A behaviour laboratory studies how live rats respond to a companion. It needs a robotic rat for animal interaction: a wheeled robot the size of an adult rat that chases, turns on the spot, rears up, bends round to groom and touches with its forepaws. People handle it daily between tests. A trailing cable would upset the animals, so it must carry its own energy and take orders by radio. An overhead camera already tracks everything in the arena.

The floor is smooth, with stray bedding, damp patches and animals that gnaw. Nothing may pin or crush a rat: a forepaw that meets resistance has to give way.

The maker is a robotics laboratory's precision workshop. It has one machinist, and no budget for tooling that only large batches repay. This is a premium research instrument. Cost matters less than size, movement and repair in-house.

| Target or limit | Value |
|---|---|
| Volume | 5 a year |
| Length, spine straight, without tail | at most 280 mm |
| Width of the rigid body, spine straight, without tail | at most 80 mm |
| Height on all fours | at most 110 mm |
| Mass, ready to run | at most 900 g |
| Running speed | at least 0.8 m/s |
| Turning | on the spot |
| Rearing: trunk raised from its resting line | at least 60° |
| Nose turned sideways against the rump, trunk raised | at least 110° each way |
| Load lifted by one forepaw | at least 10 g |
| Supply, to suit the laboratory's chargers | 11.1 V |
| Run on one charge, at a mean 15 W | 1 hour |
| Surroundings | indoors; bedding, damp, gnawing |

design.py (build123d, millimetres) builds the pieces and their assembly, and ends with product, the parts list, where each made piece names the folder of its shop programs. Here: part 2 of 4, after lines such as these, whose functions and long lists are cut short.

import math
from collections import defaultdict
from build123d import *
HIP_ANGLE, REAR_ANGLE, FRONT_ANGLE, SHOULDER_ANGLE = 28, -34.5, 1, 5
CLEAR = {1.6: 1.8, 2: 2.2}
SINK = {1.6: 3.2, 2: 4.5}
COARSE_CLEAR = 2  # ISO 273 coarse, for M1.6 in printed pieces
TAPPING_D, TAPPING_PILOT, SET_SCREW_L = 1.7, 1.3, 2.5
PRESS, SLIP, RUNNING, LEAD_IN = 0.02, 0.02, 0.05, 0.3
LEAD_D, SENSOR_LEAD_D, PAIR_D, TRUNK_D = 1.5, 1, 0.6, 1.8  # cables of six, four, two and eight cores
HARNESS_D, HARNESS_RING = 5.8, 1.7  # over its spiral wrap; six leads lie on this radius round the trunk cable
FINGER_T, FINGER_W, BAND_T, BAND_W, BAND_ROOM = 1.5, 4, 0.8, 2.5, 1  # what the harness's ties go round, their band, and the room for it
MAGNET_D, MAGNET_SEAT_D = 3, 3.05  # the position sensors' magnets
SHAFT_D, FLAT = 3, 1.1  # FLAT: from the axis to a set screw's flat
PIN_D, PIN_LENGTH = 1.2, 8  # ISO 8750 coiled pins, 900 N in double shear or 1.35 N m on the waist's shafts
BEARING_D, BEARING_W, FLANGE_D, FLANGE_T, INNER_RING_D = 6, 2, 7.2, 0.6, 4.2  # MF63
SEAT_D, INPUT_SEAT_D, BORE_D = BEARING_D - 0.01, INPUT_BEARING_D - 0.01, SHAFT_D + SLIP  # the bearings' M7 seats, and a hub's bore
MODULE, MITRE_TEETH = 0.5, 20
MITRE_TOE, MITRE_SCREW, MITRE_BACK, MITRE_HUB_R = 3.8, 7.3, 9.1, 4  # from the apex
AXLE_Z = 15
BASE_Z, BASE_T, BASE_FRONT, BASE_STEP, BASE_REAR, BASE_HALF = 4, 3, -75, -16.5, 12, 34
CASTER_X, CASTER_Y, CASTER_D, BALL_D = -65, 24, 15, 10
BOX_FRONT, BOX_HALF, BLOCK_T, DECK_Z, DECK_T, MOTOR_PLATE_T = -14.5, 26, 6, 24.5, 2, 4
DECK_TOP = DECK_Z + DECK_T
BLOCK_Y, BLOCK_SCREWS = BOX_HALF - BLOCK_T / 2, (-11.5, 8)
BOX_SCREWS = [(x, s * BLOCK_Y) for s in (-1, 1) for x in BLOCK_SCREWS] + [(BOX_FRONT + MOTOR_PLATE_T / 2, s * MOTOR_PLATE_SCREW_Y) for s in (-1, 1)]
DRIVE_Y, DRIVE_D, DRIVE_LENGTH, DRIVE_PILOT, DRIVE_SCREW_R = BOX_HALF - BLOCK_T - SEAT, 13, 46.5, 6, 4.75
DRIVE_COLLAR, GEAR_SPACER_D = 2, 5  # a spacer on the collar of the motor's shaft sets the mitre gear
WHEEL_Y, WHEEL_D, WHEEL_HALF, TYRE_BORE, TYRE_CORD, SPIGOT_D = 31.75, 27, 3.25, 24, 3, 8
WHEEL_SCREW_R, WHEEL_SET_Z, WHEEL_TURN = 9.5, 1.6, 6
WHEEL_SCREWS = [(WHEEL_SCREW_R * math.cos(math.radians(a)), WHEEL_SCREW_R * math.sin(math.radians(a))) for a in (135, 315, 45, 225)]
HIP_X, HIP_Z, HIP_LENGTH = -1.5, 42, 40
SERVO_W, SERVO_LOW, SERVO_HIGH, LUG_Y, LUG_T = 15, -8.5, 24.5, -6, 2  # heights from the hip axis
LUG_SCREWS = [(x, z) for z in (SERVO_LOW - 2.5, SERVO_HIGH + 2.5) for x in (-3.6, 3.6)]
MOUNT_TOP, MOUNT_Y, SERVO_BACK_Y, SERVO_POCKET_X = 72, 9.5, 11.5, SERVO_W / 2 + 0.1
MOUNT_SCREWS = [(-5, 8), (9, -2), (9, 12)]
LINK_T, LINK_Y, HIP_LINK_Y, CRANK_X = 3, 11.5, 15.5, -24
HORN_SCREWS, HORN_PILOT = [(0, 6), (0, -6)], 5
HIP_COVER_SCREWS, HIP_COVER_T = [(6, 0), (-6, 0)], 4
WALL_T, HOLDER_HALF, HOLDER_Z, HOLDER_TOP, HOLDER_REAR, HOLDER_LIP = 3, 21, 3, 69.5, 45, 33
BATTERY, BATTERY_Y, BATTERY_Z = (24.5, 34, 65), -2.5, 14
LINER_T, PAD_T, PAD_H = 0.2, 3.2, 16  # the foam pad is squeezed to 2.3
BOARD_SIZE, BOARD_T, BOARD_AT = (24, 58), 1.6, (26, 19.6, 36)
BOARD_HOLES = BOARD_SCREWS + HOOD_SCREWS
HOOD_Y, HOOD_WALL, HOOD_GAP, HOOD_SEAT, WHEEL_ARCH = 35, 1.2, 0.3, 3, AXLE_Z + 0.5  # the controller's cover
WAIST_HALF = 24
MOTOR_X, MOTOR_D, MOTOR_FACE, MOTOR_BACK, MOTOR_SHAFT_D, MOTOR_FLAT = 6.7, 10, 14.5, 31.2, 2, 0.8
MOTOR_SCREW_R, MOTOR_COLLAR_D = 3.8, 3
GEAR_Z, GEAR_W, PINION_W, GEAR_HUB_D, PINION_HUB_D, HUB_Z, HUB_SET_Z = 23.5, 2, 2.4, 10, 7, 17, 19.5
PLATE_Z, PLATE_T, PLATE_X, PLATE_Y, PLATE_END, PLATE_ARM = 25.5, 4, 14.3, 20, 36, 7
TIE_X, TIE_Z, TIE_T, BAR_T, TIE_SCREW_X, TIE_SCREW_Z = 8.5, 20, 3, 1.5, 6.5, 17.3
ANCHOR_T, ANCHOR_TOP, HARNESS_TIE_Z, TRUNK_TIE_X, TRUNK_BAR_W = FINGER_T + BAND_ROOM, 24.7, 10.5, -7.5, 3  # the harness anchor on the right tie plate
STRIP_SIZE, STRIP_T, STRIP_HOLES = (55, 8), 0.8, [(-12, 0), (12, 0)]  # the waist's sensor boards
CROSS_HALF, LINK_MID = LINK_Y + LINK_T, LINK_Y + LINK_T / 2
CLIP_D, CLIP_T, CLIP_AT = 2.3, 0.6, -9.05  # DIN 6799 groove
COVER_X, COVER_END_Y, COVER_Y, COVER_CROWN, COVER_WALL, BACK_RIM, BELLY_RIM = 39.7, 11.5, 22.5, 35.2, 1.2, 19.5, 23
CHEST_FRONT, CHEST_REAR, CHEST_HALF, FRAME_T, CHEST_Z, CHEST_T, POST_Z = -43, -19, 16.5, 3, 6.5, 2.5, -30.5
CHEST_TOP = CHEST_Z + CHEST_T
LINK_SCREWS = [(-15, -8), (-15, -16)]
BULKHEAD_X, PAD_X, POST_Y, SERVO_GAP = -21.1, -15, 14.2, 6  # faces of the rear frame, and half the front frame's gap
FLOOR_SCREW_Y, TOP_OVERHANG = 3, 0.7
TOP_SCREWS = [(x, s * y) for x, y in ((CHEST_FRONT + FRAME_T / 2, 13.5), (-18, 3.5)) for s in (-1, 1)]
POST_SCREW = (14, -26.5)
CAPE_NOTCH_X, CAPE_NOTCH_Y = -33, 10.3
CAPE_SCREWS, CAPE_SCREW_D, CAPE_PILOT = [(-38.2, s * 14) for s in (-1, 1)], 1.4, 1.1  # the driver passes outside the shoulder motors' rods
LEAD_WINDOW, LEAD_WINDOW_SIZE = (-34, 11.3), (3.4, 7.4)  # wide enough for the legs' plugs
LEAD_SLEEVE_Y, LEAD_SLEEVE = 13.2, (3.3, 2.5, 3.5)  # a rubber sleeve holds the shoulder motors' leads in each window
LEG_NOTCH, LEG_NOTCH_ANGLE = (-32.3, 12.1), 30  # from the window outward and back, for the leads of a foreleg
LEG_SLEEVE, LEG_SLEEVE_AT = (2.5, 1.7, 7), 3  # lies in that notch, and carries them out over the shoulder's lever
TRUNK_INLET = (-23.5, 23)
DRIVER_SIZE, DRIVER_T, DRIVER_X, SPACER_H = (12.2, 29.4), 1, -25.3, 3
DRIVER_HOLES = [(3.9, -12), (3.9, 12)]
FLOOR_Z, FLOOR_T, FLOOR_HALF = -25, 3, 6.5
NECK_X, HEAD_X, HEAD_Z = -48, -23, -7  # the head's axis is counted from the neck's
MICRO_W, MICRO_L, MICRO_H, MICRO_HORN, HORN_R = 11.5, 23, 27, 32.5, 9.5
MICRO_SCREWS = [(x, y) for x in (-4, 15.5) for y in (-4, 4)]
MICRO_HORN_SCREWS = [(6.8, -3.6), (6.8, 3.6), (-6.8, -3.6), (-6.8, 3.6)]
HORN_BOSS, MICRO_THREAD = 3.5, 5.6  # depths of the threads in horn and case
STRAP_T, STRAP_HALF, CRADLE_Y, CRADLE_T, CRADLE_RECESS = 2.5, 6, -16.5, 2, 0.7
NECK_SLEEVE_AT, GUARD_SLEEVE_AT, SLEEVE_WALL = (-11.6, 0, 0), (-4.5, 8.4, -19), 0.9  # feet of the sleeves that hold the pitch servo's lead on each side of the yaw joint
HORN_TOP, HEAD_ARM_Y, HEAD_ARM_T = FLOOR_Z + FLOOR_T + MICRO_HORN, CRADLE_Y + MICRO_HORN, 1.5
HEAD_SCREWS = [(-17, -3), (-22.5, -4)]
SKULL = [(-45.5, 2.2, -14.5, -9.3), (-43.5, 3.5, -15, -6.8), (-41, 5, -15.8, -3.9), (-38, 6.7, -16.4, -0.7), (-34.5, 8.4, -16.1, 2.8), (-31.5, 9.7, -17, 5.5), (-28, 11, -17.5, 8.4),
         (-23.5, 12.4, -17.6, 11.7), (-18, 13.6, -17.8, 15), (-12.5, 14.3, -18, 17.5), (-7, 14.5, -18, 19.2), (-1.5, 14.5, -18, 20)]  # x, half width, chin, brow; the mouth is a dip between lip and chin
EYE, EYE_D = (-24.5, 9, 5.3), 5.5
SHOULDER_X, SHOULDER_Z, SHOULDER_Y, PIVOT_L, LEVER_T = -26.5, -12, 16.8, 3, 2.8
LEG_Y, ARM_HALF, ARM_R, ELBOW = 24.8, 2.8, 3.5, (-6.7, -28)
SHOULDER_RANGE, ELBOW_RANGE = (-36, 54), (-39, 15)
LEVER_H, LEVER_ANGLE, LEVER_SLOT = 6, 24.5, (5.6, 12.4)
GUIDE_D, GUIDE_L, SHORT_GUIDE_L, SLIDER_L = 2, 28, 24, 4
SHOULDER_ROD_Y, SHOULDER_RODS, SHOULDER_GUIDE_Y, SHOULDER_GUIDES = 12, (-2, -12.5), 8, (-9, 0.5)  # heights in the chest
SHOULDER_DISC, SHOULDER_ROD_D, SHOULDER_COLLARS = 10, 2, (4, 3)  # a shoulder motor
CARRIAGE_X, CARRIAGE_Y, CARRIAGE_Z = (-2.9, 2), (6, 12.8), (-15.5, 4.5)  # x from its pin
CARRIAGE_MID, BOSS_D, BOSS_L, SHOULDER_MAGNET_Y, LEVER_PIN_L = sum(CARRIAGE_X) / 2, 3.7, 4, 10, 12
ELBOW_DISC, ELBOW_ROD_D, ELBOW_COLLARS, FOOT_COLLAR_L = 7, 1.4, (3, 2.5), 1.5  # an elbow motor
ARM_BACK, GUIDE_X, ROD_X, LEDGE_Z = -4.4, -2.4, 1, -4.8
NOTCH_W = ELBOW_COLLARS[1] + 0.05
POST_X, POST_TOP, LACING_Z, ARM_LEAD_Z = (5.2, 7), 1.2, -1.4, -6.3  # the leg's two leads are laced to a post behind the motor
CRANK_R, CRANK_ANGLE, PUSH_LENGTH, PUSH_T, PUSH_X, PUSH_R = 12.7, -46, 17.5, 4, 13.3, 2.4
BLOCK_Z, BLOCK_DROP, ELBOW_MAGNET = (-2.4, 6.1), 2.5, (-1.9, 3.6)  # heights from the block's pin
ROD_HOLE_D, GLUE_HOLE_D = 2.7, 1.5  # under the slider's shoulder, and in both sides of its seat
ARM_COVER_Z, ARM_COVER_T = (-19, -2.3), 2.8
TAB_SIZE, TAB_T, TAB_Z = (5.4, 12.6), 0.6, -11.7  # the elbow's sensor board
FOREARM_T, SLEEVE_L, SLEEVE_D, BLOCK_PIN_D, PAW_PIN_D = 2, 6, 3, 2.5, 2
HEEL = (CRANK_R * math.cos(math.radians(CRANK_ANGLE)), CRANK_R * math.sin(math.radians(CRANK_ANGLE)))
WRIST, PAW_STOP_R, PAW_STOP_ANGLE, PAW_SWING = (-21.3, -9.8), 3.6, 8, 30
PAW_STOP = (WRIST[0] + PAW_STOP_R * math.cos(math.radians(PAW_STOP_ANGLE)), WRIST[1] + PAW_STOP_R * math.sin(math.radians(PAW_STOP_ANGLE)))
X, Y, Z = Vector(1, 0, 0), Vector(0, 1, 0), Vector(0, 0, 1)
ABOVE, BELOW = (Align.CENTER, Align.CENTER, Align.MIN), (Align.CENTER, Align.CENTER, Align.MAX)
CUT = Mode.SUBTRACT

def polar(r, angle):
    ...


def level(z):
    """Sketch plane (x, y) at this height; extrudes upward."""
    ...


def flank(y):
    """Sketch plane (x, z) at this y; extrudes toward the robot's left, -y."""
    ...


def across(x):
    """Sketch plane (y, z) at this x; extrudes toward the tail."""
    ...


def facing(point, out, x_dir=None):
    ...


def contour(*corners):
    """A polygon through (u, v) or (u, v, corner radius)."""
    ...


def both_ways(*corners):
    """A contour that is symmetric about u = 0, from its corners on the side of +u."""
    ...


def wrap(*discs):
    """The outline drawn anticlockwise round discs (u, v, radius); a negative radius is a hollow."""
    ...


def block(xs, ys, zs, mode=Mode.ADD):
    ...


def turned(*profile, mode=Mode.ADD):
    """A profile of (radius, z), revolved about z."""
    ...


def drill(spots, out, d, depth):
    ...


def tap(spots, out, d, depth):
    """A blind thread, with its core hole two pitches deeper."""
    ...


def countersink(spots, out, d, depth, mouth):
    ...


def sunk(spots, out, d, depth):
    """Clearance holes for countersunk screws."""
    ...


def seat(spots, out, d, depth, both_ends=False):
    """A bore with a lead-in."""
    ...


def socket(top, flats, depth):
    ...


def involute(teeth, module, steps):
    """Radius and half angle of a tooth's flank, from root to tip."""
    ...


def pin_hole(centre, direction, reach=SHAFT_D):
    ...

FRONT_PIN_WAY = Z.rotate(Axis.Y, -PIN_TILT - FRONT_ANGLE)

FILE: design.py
def make_front_link():
    with BuildPart() as link:
        extrude(flank(0) * wrap((-16.8, -17.3, 2), (-14.2, -16, 3.3), (-1.5, 0, 6.3), (-14.3, 5.5, -5), (-17.8, -0.6, 1)), LINK_T / 2, both=True)
        seat([(0, LINK_T / 2, 0)], Y, BORE_D, LINK_T, both_ends=True)
        drill([(x, LINK_T / 2, z) for x, z in LINK_SCREWS], Y, 2, LINK_T)
        pin_hole((0, 0, 0), FRONT_PIN_WAY, 8)
    return link.part


GUIDE_SPOTS = [(s * SHOULDER_GUIDE_Y, z) for s in (-1, 1) for z in SHOULDER_GUIDES]
ROD_SPOTS = [(s * SHOULDER_ROD_Y, z) for s in (-1, 1) for z in SHOULDER_RODS]
BOSS_ROOM = BOSS_L + 0.2


def make_rear_frame():
    front, long_guide = CHEST_REAR - FRAME_T, SHOULDER_GUIDES[0]
    (lug_x, lug_high), (_, lug_low) = LINK_SCREWS
    with BuildPart() as frame:
        extrude(across(front) * both_ways((CROSS_HALF, -17, 2.2), (CROSS_HALF, POST_Z), (CHEST_HALF, POST_Z), (CHEST_HALF, CHEST_Z)), FRAME_T)
        block((front, BULKHEAD_X), (-POST_Y, POST_Y), (POST_Z, CHEST_Z), CUT)
        extrude(across(CHEST_REAR) * both_ways((6, 0.5, 1), (6, CHEST_Z)), PAD_X - CHEST_REAR)  # seat for the chest top
        extrude(across(CHEST_REAR) * both_ways((SHOULDER_GUIDE_Y + 3, long_guide - 3.3, 2.9), (SHOULDER_GUIDE_Y + 3, long_guide + 3.3, 2.9)), PAD_X - CHEST_REAR)  # holds the long guides
        extrude(across(BULKHEAD_X) * both_ways((SHOULDER_GUIDE_Y + 2.1, long_guide - 2.2, 2), (SHOULDER_GUIDE_Y + 2.1, long_guide + 2.2, 2)), BOSS_ROOM, mode=CUT)
        drill([(front, y, z) for y, z in GUIDE_SPOTS], -X, GUIDE_D - PRESS, PAD_X - front)
        seat([(BULKHEAD_X, y, z) for y, z in ROD_SPOTS], -X, SHOULDER_COLLARS[1] + SLIP, CHEST_REAR - BULKHEAD_X)
        for s in (-1, 1):
            block((CHEST_REAR, lug_x + 3.3), (s * CROSS_HALF, s * CHEST_HALF), (lug_low - 3.3, lug_high + 3.3))
            block((SHOULDER_X - 3, front), (s * POST_Y, s * SHOULDER_Y), (SHOULDER_Z - 3, SHOULDER_Z + 3))
            drill([(x, s * CHEST_HALF, z) for x, z in LINK_SCREWS], Y * s, CLEAR[2], CHEST_HALF - CROSS_HALF)
            drill([(SHOULDER_X, s * SHOULDER_Y, SHOULDER_Z)], Y * s, 2, SHOULDER_Y - POST_Y)
        tap([(x, y, CHEST_Z) for x, y in TOP_SCREWS[2:]], Z, 1.6, 4.1)
    return frame.part


def make_front_frame():
    relief = FLOOR_HALF + 2
    with BuildPart() as frame:
        extrude(across(0) * both_ways((CHEST_HALF, POST_Z, 1), (CHEST_HALF, CHEST_Z), (SERVO_GAP + 2, CHEST_Z), (SERVO_GAP, CHEST_Z - 2), (SERVO_GAP, FLOOR_Z + 4),
                                      (relief, FLOOR_Z + 4, 1.6), (relief, FLOOR_Z, 1.6)), FRAME_T)
        drill([(0, y, z) for y, z in GUIDE_SPOTS], -X, GUIDE_D - PRESS, FRAME_T)
        seat([(0, y, z) for y, z in ROD_SPOTS], -X, SHOULDER_COLLARS[0] + SLIP, FRAME_T)
        drill([(0, s * POST_SCREW[0], POST_SCREW[1]) for s in (-1, 1)], -X, 1.6, FRAME_T)
        tap([(FRAME_T / 2, y, CHEST_Z) for _, y in TOP_SCREWS[:2]], Z, 1.6, 4.2)
        drill([(FRAME_T / 2, s * FLOOR_SCREW_Y, POST_Z) for s in (-1, 1)], -Z, CLEAR[1.6], FLOOR_Z - POST_Z)
    return frame.part


GUIDE_BORES = (GUIDE_D + RUNNING, GUIDE_D + 2 * RUNNING)


def shoulder_carriage(side):
    """Runs on the long guide, and the short one keeps it from turning; two motors push it, and its pin works the arm's lever."""
    (front, back), (inner, outer), (low, high) = CARRIAGE_X, CARRIAGE_Y, CARRIAGE_Z
    with BuildPart() as carriage:
        extrude(across(front) * contour((inner, low, 1), (outer, low), (outer, high), (inner, high, 1)), back - front)
        with BuildSketch(across(front)):
            with Locations(*[(SHOULDER_ROD_Y + 1, z) for z in SHOULDER_RODS]):
                SlotCenterToCenter(2, SHOULDER_COLLARS[0] + SLIP)
        extrude(amount=back - front, mode=CUT)
        with Locations(facing((back, SHOULDER_GUIDE_Y, SHOULDER_GUIDES[0]), X)):
            Cylinder(BOSS_D / 2, BOSS_L, align=ABOVE)
        for z, d in zip(SHOULDER_GUIDES, GUIDE_BORES):
            drill([(front, SHOULDER_GUIDE_Y, z)], -X, d, back + BOSS_L - front)
        drill([(0, outer, SHOULDER_Z + LEVER_H)], Y, GUIDE_D - PRESS, outer - inner)
        drill([(CARRIAGE_MID, SHOULDER_MAGNET_Y, high)], Z, MAGNET_SEAT_D, 2)
        if side < 0:
            mirror(about=Plane.XZ, mode=Mode.REPLACE)
    return carriage.part


def make_left_shoulder_carriage():
    return shoulder_carriage(-1)


def make_right_shoulder_carriage():
    return shoulder_carriage(1)


def leg_notch(s, along):
    """A point on the axis of the notch for a foreleg's leads."""
    y, x = polar(along, LEG_NOTCH_ANGLE)
    return Vector(LEG_NOTCH[0] + x, s * (LEG_NOTCH[1] + y), CHEST_Z + CHEST_T / 2)


def make_chest_top():
    with BuildPart() as top:
        block((CHEST_FRONT - TOP_OVERHANG, CHEST_REAR), (-CHEST_HALF, CHEST_HALF), (0, CHEST_T))
        extrude(contour((CHEST_REAR, -7.5), (PAD_X, -6, 1), (PAD_X, 6, 1), (CHEST_REAR, 7.5)), CHEST_T)
        drill([(NECK_X, 0, CHEST_T)], Z, 2 * HORN_R + 1, CHEST_T)
        with BuildSketch():
            with Locations((NECK_X + HORN_R + 3, 0)):
                SlotOverall(14, 3)  # open, for the yaw servo's lead
            with Locations(*[(LEAD_WINDOW[0], s * LEAD_WINDOW[1]) for s in (-1, 1)]):
                RectangleRounded(*LEAD_WINDOW_SIZE, 0.8)
            for s in (-1, 1):
                SlotCenterPoint(tuple(leg_notch(s, 5))[:2], tuple(leg_notch(s, 0))[:2], LEG_SLEEVE[0] + RUNNING)
        extrude(amount=CHEST_T, mode=CUT)
        sunk([(x, y, CHEST_T) for x, y in TOP_SCREWS], Z, 1.6, CHEST_T)
        drill([(x, y, CHEST_T) for x, y in CAPE_SCREWS], Z, CLEAR[1.6], CHEST_T)
        drill([(DRIVER_X + x, y, CHEST_T) for x, y in DRIVER_HOLES], Z, 1.6, CHEST_T)
    return top.part


def make_chest_floor():
    with BuildPart() as floor:
        extrude(contour((-6.5, -FLOOR_HALF, 2), (18, -FLOOR_HALF, 2), (18, FLOOR_HALF, 2), (-6.5, FLOOR_HALF, 2)), FLOOR_T)
        sunk([(x, y, 0) for x, y in MICRO_SCREWS], -Z, 1.6, FLOOR_T)
        drill([(0, 0, FLOOR_T)], Z, 2, FLOOR_T)
        drill([(CHEST_FRONT + FRAME_T / 2 - NECK_X, s * FLOOR_SCREW_Y, FLOOR_T) for s in (-1, 1)], Z, 1.6, FLOOR_T)
    return floor.part


def cape_side(wall):
    with BuildSketch() as sketch:
        with BuildLine():
            crown = ThreePointArc((CHEST_REAR, 29 - wall), (-31, 25.2 - wall), (CHEST_FRONT, 19 - wall))
            Polyline(crown @ 1, (CHEST_FRONT, CHEST_TOP), (CHEST_REAR, CHEST_TOP), crown @ 0)
        make_face()
    return flank(0) * sketch.sketch


def make_shoulder_cover():
    half = CHEST_HALF - 0.2
    with BuildPart() as cape:
        extrude(cape_side(0), half, both=True)
        fillet(cape.edges() - cape.faces().sort_by(Axis.Z)[0].edges(), 1.1)
        block((CHEST_FRONT, CAPE_NOTCH_X), (-CAPE_NOTCH_Y, CAPE_NOTCH_Y), (CHEST_TOP, 30), CUT)
        with BuildPart(mode=CUT):  # room for the leg driver and its leads
            extrude(cape_side(1.4), half - COVER_WALL, both=True)
            block((CHEST_FRONT, -35.5), (-half, half), (CHEST_TOP, 30), CUT)
            block((CHEST_FRONT, CAPE_NOTCH_X + COVER_WALL), (-CAPE_NOTCH_Y - 1, CAPE_NOTCH_Y + 1), (CHEST_TOP, 30), CUT)
        block((CAPE_NOTCH_X, CAPE_NOTCH_X + COVER_WALL), (-4, 4), (CHEST_TOP, 17), CUT)  # for the neck servos' leads
        drill([(x, y, CHEST_TOP) for x, y in CAPE_SCREWS], -Z, CAPE_PILOT, 4.5)
        x, z = TRUNK_INLET  # a thick place in the wall, whose slot grips the trunk cable
        block((x - 2.5, x + 2.5), (half - 4, half - COVER_WALL), (z - 3, z + 3.5))
        extrude(flank(half) * wrap((x, CHEST_TOP, TRUNK_D / 2 + 0.2), (x, z, TRUNK_D / 2 - 0.1)), 4, mode=CUT)
    return cape.part


# Neck and head

def sleeve_seat(foot, wall):
    """An open seat for an upright lead sleeve; wall: the way to the wall that it stands on."""
    outside, _, length = LEAD_SLEEVE
    half = outside / 2 + SLEEVE_WALL
    extrude(facing(foot, Z, wall) * contour((-0.6, -half, 0.4), (half, -half), (half, half), (-0.6, half, 0.4)), length)
    drill([foot], -Z, outside + RUNNING, length)


def make_neck_bracket():
    back, bottom = HEAD_X + MICRO_W / 2, HEAD_Z + MICRO_W / 2 - MICRO_L
    top, under, end_y = HORN_TOP + STRAP_T, FLOOR_Z - (PIVOT_L - STRAP_T) / 2, CRADLE_Y - CRADLE_T
    with BuildPart() as bracket:
        extrude(flank(0) * contour((0, top), (-12.5, top, 2), (back, -1), (back, under - STRAP_T, 1), (0, under - STRAP_T), (0, under), (back + STRAP_T, under, 1),
                                   (back + STRAP_T, -1.4), (-10.7, HORN_TOP, 1), (0, HORN_TOP)), STRAP_HALF, both=True)
        extrude(level(under - STRAP_T) * contour((0, -STRAP_HALF), (-6, -STRAP_HALF), (0, -4.5)), STRAP_T, mode=CUT)
        extrude(level(under - STRAP_T) * contour((0, STRAP_HALF), (-6, STRAP_HALF), (0, 4.5)), STRAP_T, mode=CUT)
        with Locations((0, 0, under)):
            Cylinder(4.5, STRAP_T, align=BELOW)
        extrude(level(HORN_TOP) * contour((0, -STRAP_HALF), (9.3, -STRAP_HALF, 2.5), (9.3, STRAP_HALF, 2.5), (0, STRAP_HALF)), STRAP_T)
        # the cradle of the pitch servo: shelf, back and end wall
        extrude(flank(9) * contour((back, bottom), (back - MICRO_W, bottom), (back - MICRO_W + 0.5, bottom - 1.3), (back, bottom - 1.3)), 9 - CRADLE_Y)
        block((back, back + 1.5), (CRADLE_Y, -STRAP_HALF), (bottom - 1.3, -8))
        extrude(flank(CRADLE_Y) * contour((back - MICRO_W - 1.2, bottom - 1.3, 1), (back + 1.5, bottom - 1.3, 1), (back + 1.5, 0.5, 1), (back - MICRO_W - 1.2, 0.5, 1)), CRADLE_T)
        extrude(flank(CRADLE_Y) * contour((HEAD_X - 1.5, -13.5, 1), (HEAD_X + 1.5, -13.5, 1), (HEAD_X + 1.5, 1), (HEAD_X - 1.5, 1)), CRADLE_T, mode=CUT)  # the lead drops in from above
        extrude(flank(end_y + CRADLE_RECESS) * contour((HEAD_X - 4, -20.3, 0.5), (HEAD_X + 4, -20.3, 0.5), (HEAD_X + 4, -5.5, 0.5), (HEAD_X - 4, -5.5, 0.5)), CRADLE_RECESS, mode=CUT)
        countersink([(HEAD_X + v, end_y, HEAD_Z - u) for u, v in MICRO_SCREWS], -Y, COARSE_CLEAR, CRADLE_T, SINK[1.6])
        sleeve_seat(NECK_SLEEVE_AT, -X)
        drill([(x, y, top) for x, y in MICRO_HORN_SCREWS], Z, CLEAR[1.6], STRAP_T)
        drill([(0, 0, top)], Z, 3.5, STRAP_T)
        drill([(0, 0, under)], Z, SHAFT_D + 0.2, STRAP_T)
    return bracket.part


def make_servo_guard():
    """A cuff round the foot of the yaw servo."""
    half, back = MICRO_W / 2, CHEST_FRONT - NECK_X - 0.2
    with BuildPart() as guard:
        extrude(contour((back, -half - 1), (back, half + 1), (-half - 1, half + 1, 1.5), (-half - 1, -half - 1, 1.5)), 9)
        sleeve_seat(Vector(GUARD_SLEEVE_AT) - Z * (FLOOR_Z + FLOOR_T), -Y)
        extrude(contour((back, -half), (back, half), (-half, half, 0.5), (-half, -half, 0.5)), 9, mode=CUT)
    return guard.part


def make_head_arm():
    with BuildPart() as arm:
        extrude(flank(HEAD_ARM_T) * wrap((*HEAD_SCREWS[1], 3.2), (0, 0, HORN_R)), HEAD_ARM_T)
        drill([(v, HEAD_ARM_T, -u) for u, v in MICRO_HORN_SCREWS] + [(x, HEAD_ARM_T, z) for x, z in HEAD_SCREWS], Y, CLEAR[1.6], HEAD_ARM_T)
        drill([(0, HEAD_ARM_T, 0)], Y, 3.5, HEAD_ARM_T)
    return arm.part


def skull(rows, wall):
    with BuildPart() as form:
        for x, half, chin, brow in rows:
            with BuildSketch(Plane(origin=(x, 0, (chin + brow) / 2), x_dir=-Z, z_dir=X)):
                Ellipse((brow - chin) / 2 - 1.2 * wall, half - 1.1 * wall)
        loft()
    return form.part


def make_head():
    eyes = [(EYE[0], s * EYE[1], EYE[2]) for s in (-1, 1)]
    nape = HORN_R + 0.7
    with BuildPart() as head:
        add(skull(SKULL, 0))
        with Locations((-44.6, 0, -11.7)):
            Sphere(3, rotation=(0, 90, 0))  # nose
        extrude(flank(HEAD_ARM_Y) * wrap((*HEAD_SCREWS[1], 2.5), (*HEAD_SCREWS[0], 2.6)), 6)  # pad for the head arm
        extrude(flank(0) * contour((-14.1, -20), (5, -20), (5, nape), (-12, nape, 1.5)), 20, both=True, mode=CUT)
        with BuildPart(mode=CUT):
            add(skull([SKULL[2], *SKULL[4:]], 1.5))  # the hollow leaves out nose and lip
            with Locations(*eyes):
                Sphere(EYE_D / 2 + 1.2, mode=CUT)
            extrude(flank(HEAD_ARM_Y) * wrap((*HEAD_SCREWS[1], 2.3), (*HEAD_SCREWS[0], 2.4)), 5.5, mode=CUT)
        extrude(level(nape) * contour((-9.5, -6.6, 5), (5, -6.6), (5, 6.6), (-9.5, 6.6, 5)), 12, mode=CUT)  # lets the neck's strap in
        for s in (-1, 1):
            plane = Plane(origin=(-4, s * 12.3, 14), x_dir=(1, s * 0.2, 0), z_dir=(0.2 * s, -1, 0.1 * s))
            with BuildPart() as ear:
                extrude(plane * contour((-6, -3.4), (6.5, -3.4, 1.5), (5.5, 14, 1.6), (-8, 11.5, 8)), 1.4, both=True)
                fillet([e for f in ear.faces().sort_by(SortBy.AREA)[-2:] for e in f.edges()], 0.7)
                with Locations(plane.from_local_coords((0, 5.5, -s * 10.4))):
                    Sphere(10, mode=CUT)
        with Locations(*eyes):
            Sphere(EYE_D / 2 + 0.05, mode=CUT)
        drill([(x, HEAD_ARM_Y, z) for x, z in HEAD_SCREWS], Y, TAPPING_PILOT, 4.4)
    return head.part


# Forelegs

def pin_height(elbow):
    """Of the slider block's pin, at this angle of the elbow."""
    x, z = polar(CRANK_R, CRANK_ANGLE - elbow)
    return ELBOW[1] + z + math.sqrt(PUSH_LENGTH**2 - (PUSH_X - ELBOW[0] - x) ** 2)


# The ledges that hold guide and motor are the slider block's end stops.
HIGH_STOP, LOW_STOP = (round(pin_height(angle) + z, 2) for angle, z in zip(ELBOW_RANGE, BLOCK_Z[::-1]))
ARM_FOOT = LEDGE_Z - GUIDE_L


def upper_arm(side):
    inner, body, lean = -SHOULDER_Y - 0.1, -LEG_Y + ARM_HALF, 90 + LEVER_ANGLE + SHOULDER_ANGLE
    (x, z), (front, back) = ELBOW, POST_X
    post = [(front, LEDGE_Z, 1), (front, POST_TOP, 0.5), (back + 0.6, POST_TOP, 0.5), (back + 0.6, POST_TOP - 1), (back, POST_TOP - 1.6, 1), (back, HIGH_STOP, 1.5)]
    bone = contour((x - ARM_R, -2.5, ARM_R), (x + 1.4, -2.5, 1), (ARM_BACK, LEDGE_Z, 1), *post, (ARM_BACK, HIGH_STOP, 1),
                   (ARM_BACK, LOW_STOP, 1), (ROD_X + 1.9, LOW_STOP), (ROD_X + 1.1, ARM_FOOT), (x - ARM_R, ARM_FOOT, 4.5))
    with BuildSketch() as lever:
        add(wrap((x, -10, ARM_R), (ROD_X + 1.3, LEDGE_Z - 1.3, 1.5), (0, 0, 4), (x, -6, ARM_R)))
        SlotCenterPoint(polar(LEVER_SLOT[1] / 2, lean), polar(LEVER_SLOT[1], lean), 4.6)
        SlotCenterPoint(polar(sum(LEVER_SLOT) / 2, lean), polar(LEVER_SLOT[1], lean), GUIDE_D + RUNNING, mode=CUT)
    with BuildPart() as arm:
        extrude(flank(inner) * lever.sketch, inner - body)
        extrude(flank(inner - LEVER_T) * (lever.sketch - bone), inner - LEVER_T - body, mode=CUT)
        extrude(flank(body) * bone, 2 * ARM_HALF)
        drill([(GUIDE_X, -LEG_Y, LEDGE_Z)], Z, GUIDE_D - PRESS, GUIDE_L)
        seat([(ROD_X, -LEG_Y, LEDGE_Z)], Z, ELBOW_COLLARS[0] + SLIP, LEDGE_Z - HIGH_STOP)
        block((ROD_X - NOTCH_W / 2, ROD_X + 3), (-LEG_Y - NOTCH_W / 2, -LEG_Y + NOTCH_W / 2), (ARM_FOOT, LOW_STOP), CUT)  # holds the motor's far collar
        drill([(0, inner, 0)], Y, SHAFT_D + RUNNING, LEVER_T)
        drill([(x, body, z)], Y, SLEEVE_D, 2 * ARM_HALF)
        if side > 0:
            mirror(about=Plane.XZ, mode=Mode.REPLACE)
    return arm.part


def make_left_upper_arm():
    return upper_arm(-1)


def make_right_upper_arm():
    return upper_arm(1)


def make_arm_cover():
    (low, high), (wide, long) = ARM_COVER_Z, TAB_SIZE
    with BuildPart() as cover:
        extrude(both_ways((ARM_R + 0.3, low, 0.8), (ARM_R + 0.3, high, ARM_R)), ARM_COVER_T)
        fillet(cover.faces().sort_by(Axis.Z)[-1].edges(), 0.6)
        extrude(both_ways((wide / 2 + 0.1, TAB_Z - long / 2 - 0.1, 0.8), (wide / 2 + 0.1, TAB_Z + long / 2 + 0.1, 0.8)), ARM_COVER_T - 0.7, mode=CUT)  # for the sensor board
        block((-2 * ARM_R, 2 * ARM_R), (ARM_LEAD_Z - SENSOR_LEAD_D / 2, ARM_LEAD_Z + SENSOR_LEAD_D / 2), (0, TAB_T + SENSOR_LEAD_D), CUT)  # its lead leaves rearward, glued in this groove
    return cover.part


def forearm_plate(outer):
    """outer: -1 or 1 for the plate whose screws enter from that side, 0 for the tapped inner plate."""
    half = FOREARM_T / 2
    with BuildPart() as plate:
        extrude(flank(0) * wrap((*WRIST, 2.4), (*HEEL, 3.2), (3, 2.3, 2.3)), half, both=True)
        drill([(WRIST[0], half, WRIST[1])], Y, PAW_PIN_D - PRESS, FOREARM_T)
        if outer:
            sunk([(x, outer * half, z) for x, z in ((0, 0), HEEL)], Y * outer, 1.6, FOREARM_T)
        else:
            drill([(x, half, z) for x, z in ((0, 0), HEEL)], Y, 1.6, FOREARM_T)
            drill([(PAW_STOP[0], half, PAW_STOP[1])], Y, PAW_PIN_D - PRESS, FOREARM_T)
    return plate.part


def make_left_forearm_plate():
    return forearm_plate(-1)


def make_right_forearm_plate():
    return forearm_plate(1)


def make_inner_forearm_plate():
    return forearm_plate(0)


SLEEVE_PROFILE = [(CLEAR[1.6] / 2, -SLEEVE_L / 2), (SLEEVE_D / 2 - 0.025, -SLEEVE_L / 2), (SLEEVE_D / 2 - 0.025, SLEEVE_L / 2), (CLEAR[1.6] / 2, SLEEVE_L / 2)]


def make_pivot_sleeve():
    with BuildPart() as sleeve:
        turned(*SLEEVE_PROFILE)
    return sleeve.part


def make_push_link():
    with BuildPart() as link:
        extrude(flank(0) * wrap((0, 0, PUSH_R), (PUSH_LENGTH, 0, PUSH_R)), PUSH_T / 2, both=True)
        drill([(0, PUSH_T / 2, 0)], Y, SLEEVE_D, PUSH_T)
        drill([(PUSH_LENGTH, PUSH_T / 2, 0)], Y, BLOCK_PIN_D + RUNNING, PUSH_T)
    return link.part

BLOCK_FACE, FORK_ROOT, BLOCK_HALF, SHANK_HALF, FORK_W = -9.5, -7.6, 4, ARM_HALF - 0.2, PUSH_T + 0.2


def make_slider_block():
    """The shank runs on the arm's guide; either side takes the magnet. The motor's slider goes in dry, down to a shoulder; then thick epoxy in the two side holes keys it."""
    (low, high), nose = BLOCK_Z, ARM_BACK + 0.15 - PUSH_X
    with BuildPart() as part:
        extrude(flank(0) * contour((nose, low, 1.3), (BLOCK_FACE + 1.5, low), (BLOCK_FACE + 1.5, high - 2), (BLOCK_FACE, high), (nose, high, 1.3)), SHANK_HALF, both=True)
        extrude(flank(0) * wrap((BLOCK_FACE + 0.5, low + 0.5, 0.5), (0, 0, 3.7), (BLOCK_FACE + 0.5, 4.2, 0.5)), BLOCK_HALF, both=True)
        block((FORK_ROOT, 5), (-FORK_W / 2, FORK_W / 2), (-5, 5), CUT)
        drill([(GUIDE_X - PUSH_X, 0, high)], Z, GUIDE_BORES[0], high - low)
        seat([(ROD_X - PUSH_X, 0, high)], Z, ELBOW_COLLARS[0] + SLIP, high - BLOCK_DROP + SLIDER_L / 2)
        drill([(ROD_X - PUSH_X, 0, high)], Z, ROD_HOLE_D, high - low)
        drill([(ROD_X - PUSH_X, SHANK_HALF, BLOCK_DROP)], Y, GLUE_HOLE_D, 2 * SHANK_HALF)
        for s in (-1, 1):
            countersink([(0, s * BLOCK_HALF, 0)], Y * s, BLOCK_PIN_D - PRESS, BLOCK_HALF, 3.5)
            drill([(ELBOW_MAGNET[0] - PUSH_X, s * SHANK_HALF, ELBOW_MAGNET[1])], Y * s, MAGNET_SEAT_D, 1)
    return part.part


def make_paw():
    with BuildPart() as paw:
        with BuildSketch(flank(0)):
            add(wrap((-13, -0.8, 0.6), (0, 0, 2.2)))
            add(contour((0, 0), polar(4.4, PAW_STOP_ANGLE - 34), polar(4.8, PAW_STOP_ANGLE + PAW_SWING / 2), polar(4.4, PAW_STOP_ANGLE + PAW_SWING + 34)))
            with BuildLine():  # the stop pin's track
                track = CenterArc((0, 0), PAW_STOP_R, PAW_STOP_ANGLE, PAW_SWING)
                relief = CenterArc((0, 0), PAW_STOP_R - 0.25, PAW_STOP_ANGLE, PAW_SWING)
            for arc in (track, relief):
                SlotArc(arc, PAW_PIN_D + 0.02, mode=CUT)
            add(contour(polar(PAW_STOP_R, PAW_STOP_ANGLE), polar(7, PAW_STOP_ANGLE - 8), polar(7, PAW_STOP_ANGLE + PAW_SWING + 8), polar(PAW_STOP_R, PAW_STOP_ANGLE + PAW_SWING)), mode=CUT)
            Circle(PAW_PIN_D / 2 + 0.1, mode=CUT)
        extrude(amount=ARM_HALF, both=True)
    return paw.part


# Boards, bare

def board(size, thickness, holes=()):
    with BuildPart() as pcb:
        with BuildSketch():
            RectangleRounded(*size, 1)
            for hole in holes:
                with Locations(hole):
                    Circle(CLEAR[1.6] / 2, mode=CUT)
        extrude(amount=thickness)
    return pcb.part


def make_controller():
    with BuildPart() as pcb:
        add(board(BOARD_SIZE, BOARD_T, BOARD_HOLES))
        drill([(-BOARD_AT[0], BOARD_AT[2] - AXLE_Z, 0)], -Z, 2 * (WHEEL_ARCH + HOOD_WALL + HOOD_GAP), BOARD_T)  # clears the wheel
    return pcb.part


def make_leg_driver():
    return board(DRIVER_SIZE, DRIVER_T, DRIVER_HOLES)


def make_waist_sensor():
    return board(STRIP_SIZE, STRIP_T, STRIP_HOLES)


def make_elbow_sensor():
    return board(TAB_SIZE, TAB_T)


# Bought units

def mitre_gear(pinned):
    """The apex is the origin, the hub points to +z."""
    pitch, root2, toe = MODULE * MITRE_TEETH / 2, math.sqrt(2), 0.68
    side = involute(MITRE_TEETH * root2, MODULE, 4)
    heel = lambda r, a: Vector(*polar(r / root2, a * root2), 2 * pitch - r / root2)  # from the back cone, unrolled
    step, tip = 360 / MITRE_TEETH / root2, side[-1][0] / root2
    side[-1] = (side[-1][0] + 0.1, side[-1][1] - 0.35)
    gap = [heel(r, a) for r, a in side] + [heel(r, step - a) for r, a in side[::-1]]
    normal = Vector(*polar(1, 180 / MITRE_TEETH), 1).normalized()
    with BuildPart() as gear:
        turned((SHAFT_D / 2, MITRE_TOE), (2.95, MITRE_TOE), (tip * toe, (2 * pitch - tip) * toe), (tip, 2 * pitch - tip), (4.3, 5.7), (MITRE_HUB_R, 5.7), (MITRE_HUB_R, MITRE_BACK - 0.3),
               (INNER_RING_D / 2, MITRE_BACK - 0.3), (INNER_RING_D / 2, MITRE_BACK), (SHAFT_D / 2, MITRE_BACK))
        space = Solid.make_loft([Wire.make_polygon([p * (reach / p.dot(normal)) for p in gap]) for reach in (4.5, 7.3)], ruled=True)
        with PolarLocations(0, MITRE_TEETH):
            add(space, mode=CUT)
        if pinned:
            pin_hole((0, 0, MITRE_SCREW), X, MITRE_HUB_R)
        else:
            drill([(MITRE_HUB_R, 0, MITRE_SCREW)], X, 2, MITRE_HUB_R)
    return gear.part


def outer_ring(d, width, flange_d, flange_t):
    """The face of the flange is z = 0, and the ring lies below it."""
    rim = d / 2 - 0.5
    with BuildPart() as ring:
        turned((rim, 0), (flange_d / 2, 0), (flange_d / 2, -flange_t), (d / 2, -flange_t), (d / 2, -width), (rim, -width),
               (rim, 0.3 - width), (INNER_RING_D / 2 + 0.03, 0.3 - width), (INNER_RING_D / 2 + 0.03, -0.3), (rim, -0.3))
    return ring.part


def tube(outside, inside, length):
    with BuildPart() as ring:
        Cylinder(outside / 2, length, align=BELOW)
        Cylinder(inside / 2, length, align=BELOW, mode=CUT)
    return ring.part


def gearmotor(d, length, gearhead, encoder, shaft_d):
    """The face is z = 0; gearhead, motor and encoder lie below it."""
    Cylinder(d / 2, length, align=BELOW)
    for seam in (-gearhead, encoder - length):
        turned((d / 2 - 0.3, seam), (d, seam), (d, seam - 0.4), (d / 2 - 0.3, seam - 0.4), mode=CUT)
    drill([(0, 0, 0)], Z, shaft_d + 0.06, 5)


def motor_shaft(d, length, flat, start, collar_d, collar):
    with BuildPart() as shaft:
        turned((0, -4.95), (d / 2, -4.95), (d / 2, collar[0]), (collar_d / 2, collar[0]), (collar_d / 2, collar[1]), (d / 2, collar[1]), (d / 2, length - 0.2), (d / 2 - 0.2, length), (0, length))
        block((flat, d), (-d, d), (start, length), CUT)
    return shaft.part


def make_wheel_motor():
    with BuildPart() as motor:
        gearmotor(DRIVE_D, DRIVE_LENGTH, 16, 6, SHAFT_D)
        turned((SHAFT_D / 2 + 0.03, 0), (DRIVE_PILOT / 2 - 0.01, 0), (DRIVE_PILOT / 2 - 0.01, 1.5), (SHAFT_D / 2 + 0.03, 1.5))
        drill([(s * DRIVE_SCREW_R, 0, 0) for s in (-1, 1)], Z, 1.6, 3)
    return motor.part


def make_wheel_motor_shaft():
    return motor_shaft(SHAFT_D, -BOX_FRONT - MITRE_TOE, FLAT, 5.5, INNER_RING_D, (1.55, DRIVE_COLLAR))


def make_waist_motor():
    with BuildPart() as motor:
        gearmotor(MOTOR_D, MOTOR_FACE + MOTOR_BACK, 17, 6.5, MOTOR_SHAFT_D)
        drill([(s * MOTOR_SCREW_R, 0, 0) for s in (-1, 1)], Z, 1.6, 3)
    return motor.part


def make_waist_motor_shaft():
    return motor_shaft(MOTOR_SHAFT_D, 8, MOTOR_FLAT, 3, MOTOR_COLLAR_D, (0.05, HUB_Z - MOTOR_FACE))


def make_hip_servo():
    half, face = SERVO_W / 2, 3.5 - HIP_LINK_Y
    with BuildPart() as servo:
        extrude(flank(SERVO_BACK_Y) * both_ways((half, SERVO_LOW, 1.2), (half, SERVO_HIGH, 1.2)), SERVO_BACK_Y - face - 2)
        chamfer(servo.faces().sort_by(Axis.Y)[-1].edges(), 1)
        extrude(flank(face + 2) * wrap((0, 0, half - 0.3), (0, 13, half - 1.5)), 2)  # gear cover
        extrude(flank(LUG_Y) * both_ways((half - 0.5, SERVO_LOW - 5, 1.5), (half - 0.5, SERVO_HIGH + 5, 1.5)), LUG_T)
        for z, s in ((SERVO_LOW, -1), (SERVO_HIGH, 1)):
            extrude(across(0) * contour((LUG_Y - LUG_T, z), (LUG_Y - LUG_T - 1.8, z), (LUG_Y - LUG_T, z + s * 4.5)), 0.5, both=True)  # rib between the screws
        for y in (LUG_Y + 2, SERVO_BACK_Y - 4):
            block((-half, 0.3 - half), (y, y + 0.3), (SERVO_LOW, SERVO_HIGH), CUT)  # seams of the case
        drill([(x, LUG_Y, z) for x, z in LUG_SCREWS], Y, CLEAR[2], LUG_T)
        drill([(0, face, 0)], -Y, 5.06, 6)
    return servo.part


def make_hip_horn():
    """The face is z = 0; the spline points to -z."""
    with BuildPart() as horn:
        turned((0, -9.45), (2.5, -9.45), (2.5, -3.4), (4, -3.4), (4, -2.7), (HORN_R, -2.7), (HORN_R, 0), (HORN_PILOT / 2 - SLIP, 0), (HORN_PILOT / 2 - SLIP, 1.5), (0, 1.5))
        drill([(x, y, 0) for x, y in HORN_SCREWS + HIP_COVER_SCREWS], Z, 2, 2.7)
    return horn.part


def make_neck_servo():
    """The bottom is z = 0, the output on the z axis."""
    half = MICRO_W / 2
    with BuildPart() as servo:
        extrude(contour((-half, -half, 0.8), (MICRO_L - half, -half, 0.8), (MICRO_L - half, half, 0.8), (-half, half, 0.8)), MICRO_H)
        with Locations((0, 0, MICRO_H)):
            Cone(half - 0.3, half - 1.5, 2, align=ABOVE)
        drill([(0, 0, MICRO_H + 2)], Z, 4.06, 6)
        drill([(x, y, 0) for x, y in MICRO_SCREWS], -Z, 1.6, MICRO_THREAD)
    return servo.part


def make_neck_horn():
    with BuildPart() as horn:
        turned((0, -9.45), (2, -9.45), (2, -3.4), (3.2, -3.4), (3.2, -2), (HORN_R, -2), (HORN_R, 0), (1.7, 0), (1.7, -0.8), (0, -0.8))
        with Locations(*MICRO_HORN_SCREWS):
            Cylinder(1.7, HORN_BOSS, align=BELOW)
        drill([(x, y, 0) for x, y in MICRO_HORN_SCREWS], Z, 1.6, HORN_BOSS)
    return horn.part


def piezo_motor(disc, rod_d, collars, near, far):
    """Piezo disc above z = 0; below it the rod, which floats in two rubber collars. near: the first collar's length; far: where the second begins and ends."""
    r, (wide, narrow) = rod_d / 2, (d / 2 for d in collars)
    with BuildPart() as motor:
        turned((0, 1.6), (disc / 2, 1.6), (disc / 2, 0.4), (wide + 0.4, 0.4), (wide + 0.4, 0), (wide, 0), (wide, -near), (r, -near), (r, -far[0]), (narrow, -far[0]), (narrow, -far[1]), (0, -far[1]))
    return motor.part


def friction_slider(d, rod_d):
    with BuildPart() as slider:
        Cylinder(d / 2, SLIDER_L)
        Cylinder(rod_d / 2 + 0.03, SLIDER_L, mode=CUT)
    return slider.part


def make_leg_motor():
    return piezo_motor(ELBOW_DISC, ELBOW_ROD_D, ELBOW_COLLARS, LEDGE_Z - HIGH_STOP - 0.1, (LEDGE_Z - LOW_STOP + 0.1, LEDGE_Z - LOW_STOP + FOOT_COLLAR_L))


def make_shoulder_motor():
    return piezo_motor(SHOULDER_DISC, SHOULDER_ROD_D, SHOULDER_COLLARS, FRAME_T - 0.1, (BULKHEAD_X - CHEST_FRONT + 0.1, CHEST_REAR - CHEST_FRONT))


def make_caster():
    with BuildPart() as caster:
        turned((0, BASE_Z - 1.2), (8.5, BASE_Z - 1.2), (8.5, BASE_Z), (CASTER_D / 2, BASE_Z), (CASTER_D / 2, 13, 0.8), (0, 13))
        with Locations((0, 0, BALL_D / 2)):
            Sphere(BALL_D / 2 + 0.03, mode=CUT)
        drill([(0, 0, 13)], Z, 2.6, 2.5)
    return caster.part


def ball(d):
    with BuildPart() as part:
        Sphere(d / 2)
    return part.part


def make_tyre():
    """A 22 x 3 O-ring as it sits, stretched by 8% onto the rim, which it grips with 0.19 N m."""
    with BuildPart() as tyre:
        Torus((TYRE_BORE + TYRE_CORD) / 2, TYRE_CORD / 2)
    return tyre.part


def make_battery():
    deep, wide, high = BATTERY
    with BuildPart() as pack:
        with BuildSketch():
            with GridLocations(deep / 3, 0, 3, 1):
                RectangleRounded(deep / 3, wide, 2)
            Rectangle(deep - 4, wide - 2)
        extrude(amount=high - 4)
    return pack.part


def make_battery_cap():
    """The taped-over end of the pack, with its tabs and protection board."""
    deep, wide, high = BATTERY
    with BuildPart() as cap:
        extrude(flank(0) * contour((0.3 - deep / 2, high - 4), (deep / 2 - 0.3, high - 4), (deep / 2 - 0.8, high + 1, 2), (3 - deep / 2, high, 4)), wide / 2 - 1, both=True)
    return cap.part


def make_battery_pad():
    """Free, with a lead-in for the pack."""
    with BuildPart() as pad:
        extrude(flank(0) * contour((0, 0), (0, PAD_H), (-1, PAD_H), (-PAD_T, PAD_H - 3), (-PAD_T, 0)), 13, both=True)
    return pad.part


def thermal_pad(size):
    with BuildPart() as pad:
        Box(*size, align=ABOVE)
    return pad.part


def make_battery_liner():
    with BuildPart() as liner:
        block((0, LINER_T), (-12, 12), (0, HOLDER_TOP - BATTERY_Z - 1))
    return liner.part


def cable_tie(wide, thick, d):
    """Drawn tight round a cable of this diameter on the x axis, and round the finger that lies under it, toward -y."""
    half, edges = wide / 2, [-d / 2] * (wide > d) + [-d / 2 - thick]
    loop = lambda t: wrap((0, 0, d / 2 + t), *[(y, half, 0.01 + t) for y in edges], *[(y, -half, 0.01 + t) for y in edges[::-1]])
    with BuildPart() as tie:
        extrude(across(0) * loop(BAND_T), BAND_W / 2, both=True)
        block((-1.8, 1.8), (0.3 - d / 2, 3.7 - d / 2), (1, max(half, d / 2) + 3))  # the head lies to the side
        extrude(across(0) * loop(0), 2, both=True, mode=CUT)
    return tie.part


def make_lacing():
    """Round an upper arm's post and the two leads on its outer face, +y."""
    half = (POST_X[1] - POST_X[0]) / 2
    loop = lambda t: both_ways((half + t, -ARM_HALF - t), (half + t, ARM_HALF + SENSOR_LEAD_D + t, 0.4 + t))
    with BuildPart() as lacing:
        extrude(loop(0.3), 0.6, both=True)
        extrude(loop(0), 0.6, both=True, mode=CUT)
    return lacing.part


# Standard parts

def shank(d, length, top=0):
    turned((0, -length), (0.38 * d, -length), (d / 2, 0.12 * d - length), (d / 2, top), (0, top))


def cap_screw(d, length):
    with BuildPart() as screw:
        Cylinder({1.6: 1.5, 2: 1.9}[d], d, align=ABOVE)
        chamfer(screw.edges().sort_by(Axis.Z)[-1], 0.15)
        shank(d, length)
        socket(d, 1.5, 0.55 * d)
    return screw.part


def pan_screw(d, length, head_d, high):
    with BuildPart() as screw:
        turned((0, 0), (head_d / 2, 0), (head_d / 2, 0.45 * high), (0.3 * head_d, high), (0, high))
        shank(d, length)
        with Locations((0, 0, high)):
            for turn in (0, 90):
                Box(0.5 * head_d, 0.12 * head_d, 0.55 * high, rotation=(0, 0, turn), align=BELOW, mode=CUT)
    return screw.part


def sunk_screw(d, length):
    r = SINK[d] / 2 - 0.01
    with BuildPart() as screw:
        turned((0, 0), (r, 0), (d / 2, d / 2 - r), (0, d / 2 - r))
        shank(d, length, d / 2 - r)
        socket(0, 0.65 * d, 0.4 * d)
    return screw.part


def set_screw(length):
    with BuildPart() as screw:
        shank(2, length)
        socket(0, 0.9, 0.8)
    return screw.part


def shoulder_screw(d, thread, shoulder_d, length, head_d, high):
    """The step between shoulder and thread is z = 0."""
    with BuildPart() as screw:
        turned((0, 0), (shoulder_d / 2, 0), (shoulder_d / 2, length), (head_d / 2, length), (head_d / 2, length + high - 0.2), (head_d / 2 - 0.2, length + high), (0, length + high))
        shank(d, thread)
        socket(length + high, d, 0.6 * high)
    return screw.part


def dowel(d, length):
    with BuildPart() as pin:
        Cylinder(d / 2, length, align=ABOVE)
        chamfer(pin.edges().filter_by(GeomType.CIRCLE), d / 10)
    return pin.part


def make_nut():
    with BuildPart() as nut:
        with BuildSketch():
            RegularPolygon(2, 6, major_radius=False)
            Circle(1, mode=CUT)
        extrude(amount=1.6)
    return nut.part


def make_spring_pin():
    with BuildPart() as pin:
        Cylinder(PIN_D / 2, PIN_LENGTH)
        chamfer(pin.edges().filter_by(GeomType.CIRCLE), 0.1)
        Cylinder(PIN_D / 2 - 0.25, PIN_LENGTH, mode=CUT)
    return pin.part


def magnet(d, high):
    with BuildPart() as disc:
        Cylinder(d / 2, high, align=ABOVE)
        chamfer(disc.edges().filter_by(GeomType.CIRCLE), 0.15)
    return disc.part


def make_circlip():
    with BuildPart() as clip:
        with BuildSketch():
            Circle(3)
            Circle(CLIP_D / 2, mode=CUT)
            add(contour((0, -0.97), (1.2, -0.97), (3, -1.6), (3, 1.6), (1.2, 0.97), (0, 0.97)), mode=CUT)
        extrude(amount=CLIP_T)
    return clip.part


def make_spacer():
    with BuildPart() as spacer:
        Cylinder(1.6, SPACER_H, align=ABOVE)
        Cylinder(0.85, SPACER_H, align=ABOVE, mode=CUT)
    return spacer.part


# Where the links stand

def pitched(angle):
    return Rot(0, angle, 0)


BASE = Location()
HIP_MOUNT = Pos(HIP_X, 0, HIP_Z)
HIP = HIP_MOUNT * pitched(HIP_ANGLE)
REAR = HIP * Pos(-HIP_LENGTH, 0, 0) * pitched(REAR_ANGLE)
WAIST = REAR * Pos(-WAIST_HALF, 0, 0)
FRONT = WAIST * Pos(-WAIST_HALF, 0, 0) * Rot(0, 0, 180)  # the rear differential, turned round
CHEST = WAIST * Pos(-WAIST_HALF, 0, 0) * pitched(FRONT_ANGLE)
NECK = CHEST * Pos(NECK_X, 0, 0)
HEAD = NECK * Pos(HEAD_X, 0, HEAD_Z)
ARM = CHEST * Pos(SHOULDER_X, 0, SHOULDER_Z) * pitched(SHOULDER_ANGLE)
FOREARM = ARM * Pos(ELBOW[0], 0, ELBOW[1])
CONTROLLER = facing(BOARD_AT, Y, X)
ANCHOR_Y = PLATE_Y + TIE_T
HARNESS_TIE = Pos(0, ANCHOR_Y + ANCHOR_T + HARNESS_D / 2, HARNESS_TIE_Z) * Rot(0, -90, 0)  # x points up, along the harness
TRUNK_TIE = Pos(TRUNK_TIE_X, ANCHOR_Y + ANCHOR_T + TRUNK_D / 2, ANCHOR_TOP - TRUNK_BAR_W / 2)
SIDES = {"left": -1, "right": 1}


def point(frame, *where):
    return list((frame * Pos(Vector(*where))).position)


def way(frame, direction):
    return list((frame * Pos(direction)).position - frame.position)


def meshed(axis, tooth, toward, mate_axis, mate_toward, teeth, mate_teeth, near):
    """Where a tooth of the mate must point, as near as can be to a given way. toward: from each gear to the mesh."""
    lead = math.degrees(math.atan2(toward.cross(tooth).dot(axis), toward.dot(tooth)))
    turns = [(180 - lead * teeth + 360 * k) / mate_teeth for k in range(mate_teeth)]
    return max((mate_toward.rotate(Axis((0, 0, 0), mate_axis), turn) for turn in turns), key=near.dot)


places, bodies = defaultdict(list), defaultdict(list)
order, joins, joints, couples, loops, drives, stops = [], [], [], [], [], [], []


class Group:
    """A sub-assembly: it notes each copy's place and body, and the way it comes in. Ways are given in the group's frame."""

    def __init__(self, name, frame=BASE):
        self.name, self.frame, self.steps = name, frame, []

    def step(self, copies, come):
        step = {"put": copies}
        if isinstance(come, list):
            step["path"] = [way(self.frame, move) for move in come]
        elif come is not None:
            step.update({"from": way(self.frame, come.normalized()), "travel": round(come.length, 2)})
        self.steps.append(step)

    def unit(self, parts, come=None):
        copies = []
        for piece, body, place in parts:
            places[piece].append(self.frame * place)
            copies.append(f"{piece}-{len(places[piece])}")
            bodies[body].append(copies[-1])
        self.step(copies, come)
        return copies

    def put(self, piece, body, place, come=None):
        return self.unit([(piece, body, place)], come)[0]

    def screws(self, piece, body, spots, out, travel=12):
        return self.unit([(piece, body, facing(spot, out)) for spot in spots], out * travel)

    def set_screw(self, body, centre, out, flat=FLAT):
        return self.screws("Set screw M2x2.5", body, [Vector(centre) + out * (flat + SET_SCREW_L)], out, 7)

    def bearing(self, housing, outer_body, inner_body, spot, out, come=None, kind="Bearing"):
        """housing: the copy that it is pressed into, if any."""
        rings = self.unit([(f"{kind} outer ring", outer_body, facing(spot, out)), (f"{kind} inner ring", inner_body, facing(spot, out))], come or out * 6)
        if housing:
            joins.append([rings[0], housing, "press"])
        return rings[1]

    def pin(self, hub, body, centre, out):
        joins.append([self.put("Spring pin", body, facing(centre, out), out * 12), hub, "press"])

    def fix(self, piece, body, place, come, on, how):
        copy = self.put(piece, body, place, come)
        joins.append([copy, on, how])
        return copy

    def tie(self, piece, body, place, on):
        self.fix(piece, body, place, None, on, "tie")
        self.steps[-1]["in_place"] = "tied"

    def take(self, group, come=None):
        order.append({"group": group.name, "steps": group.steps})
        self.step(["@" + group.name], come)


def joint(name, on, moves, frame, at, axis, span=None, kind="hinge", **more):
    joints.append({"name": name, "type": kind, "on": on, "moves": moves, "at": point(frame, at), "axis": way(frame, axis), **({"range": span} if span else {}), **more})


def drive(name, by, rated, peak, speed, **more):
    drives.append({"joint": name, "by": by, "rated": rated, "peak": peak, "speed": speed, **more})


def pressed(shaft, rings):
    joins.extend([ring, shaft, "press"] for ring in rings)


def build_base(robot):
    plate = robot.put("Base plate", "base", Pos(0, 0, BASE_Z))
    face, axle_tooth = BOX_FRONT + MOTOR_PLATE_T, Z.rotate(Axis.Y, WHEEL_TURN)
    motors, gears = Group("wheel drive", Pos(0, 0, AXLE_Z)), {}
    motors.put("Motor plate", "base", Pos(BOX_FRONT, 0, 0))
    for side, s in SIDES.items():
        housing, _ = robot.unit([("Caster", "base", Pos(CASTER_X, s * CASTER_Y, 0)), ("Caster ball", f"{side} caster ball", Pos(CASTER_X, s * CASTER_Y, BALL_D / 2))], Z * -15)
        joins.append([housing, plate, "press"])
        joint(f"{side} caster", "base", f"{side} caster ball", BASE, (CASTER_X, s * CASTER_Y, BALL_D / 2), Y, kind="ball")
        tooth, shaft, apex = meshed(Y * s, axle_tooth, -X, -X, Y * s, MITRE_TEETH, MITRE_TEETH, Z), f"{side} wheel motor", Vector(0, s * DRIVE_Y, 0)
        by = motors.unit([("Wheel motor", "base", facing(apex + X * BOX_FRONT, X, Z)), ("Wheel motor shaft", shaft, facing(apex + X * BOX_FRONT, X, tooth))], X * -15)
        motors.screws("Countersunk screw M1.6x6", "base", [(face, s * DRIVE_Y, t * DRIVE_SCREW_R) for t in (-1, 1)], X)
        motors.put("Gear spacer", shaft, facing(apex - X * MITRE_BACK, -X), X * 12)
        gears[side] = motors.put("Mitre gear", shaft, facing(apex, -X, tooth), X * 10)
        motors.set_screw(shaft, apex - X * MITRE_SCREW, tooth)
        joint(f"{side} wheel", "base", f"{side} wheel", BASE, (0, s * BLOCK_Y, AXLE_Z), Y)
        joint(shaft, "base", shaft, BASE, (BOX_FRONT - 2, s * DRIVE_Y, AXLE_Z), -X)
        drive(f"{side} wheel", by, 0.03, 0.1, 3820)
    for side, s in SIDES.items():
        wheel, mid, apex = f"{side} wheel", Vector(0, s * WHEEL_Y, 0), Vector(0, s * DRIVE_Y, 0)
        bearings = Group(f"{side} axle box", Pos(0, 0, AXLE_Z))
        housing = bearings.put("Bearing block", "base", Pos(0, s * BLOCK_Y, 0))
        rings = [bearings.bearing(housing, "base", wheel, (0, s * (BOX_HALF + FLANGE_T), 0), Y * s)]
        rim, place = Group(wheel, bearings.frame), facing(mid, Y * s, axle_tooth)
        rim.put("Wheel hub", wheel, place)
        axle = rim.put("Axle", wheel, facing(apex + Y * s * MITRE_TOE, Y * s, axle_tooth), Y * -s * 12)
        rim.set_screw(wheel, mid + Y * s * WHEEL_SET_Z, axle_tooth)
        rim.put("Tyre", wheel, place, Y * s * 8)
        rim.put("Wheel ring", wheel, place, Y * s * 8)
        rim.screws("Black countersunk screw M2x6", wheel, [point(place, x, y, WHEEL_HALF) for x, y in WHEEL_SCREWS[:2]], Y * s)
        rim.screws("Black countersunk screw M2x6", wheel, [point(place, x, y, -WHEEL_HALF) for x, y in WHEEL_SCREWS[2:]], Y * -s)
        bearings.take(rim, Y * s * 16)  # a tubular anvil backs the inner ring through the empty seat; a flat sleeve then drives the second bearing by both its rings
        rings.append(bearings.bearing(housing, "base", wheel, (0, s * (BOX_HALF - BLOCK_T - FLANGE_T), 0), Y * -s, Y * -s * 10))
        pressed(axle, rings)
        gear = bearings.put("Mitre gear", wheel, facing(apex, Y * s, axle_tooth), Y * -s * 10)
        bearings.set_screw(wheel, apex + Y * s * MITRE_SCREW, axle_tooth)
        couples.append({"follows": f"{side} wheel motor", "drive": wheel, "ratio": -s, "between": [gears[side], gear]})
        robot.take(bearings, Z * 30)
        robot.screws("Countersunk screw M2x8", "base", [(x, s * BLOCK_Y, BASE_Z) for x in BLOCK_SCREWS], -Z)
    robot.take(motors, [X * -3, Z * 30])
    robot.screws("Countersunk screw M2x8", "base", [(x, y, BASE_Z) for x, y in BOX_SCREWS[4:]], -Z)
    deck = Group("deck")
    deck.put("Gear deck", "base", Pos(0, 0, DECK_Z))
    deck.put("Servo mount", "base", HIP_MOUNT, Z * 10)
    deck.screws("Countersunk screw M2x6", "base", [(x, y, DECK_Z) for x, y in MOUNT_SCREWS], -Z)
    robot.take(deck, Z * 20)
    robot.screws("Black cap screw M2x6", "base", [(x, y, DECK_TOP) for x, y in BOX_SCREWS], Z)
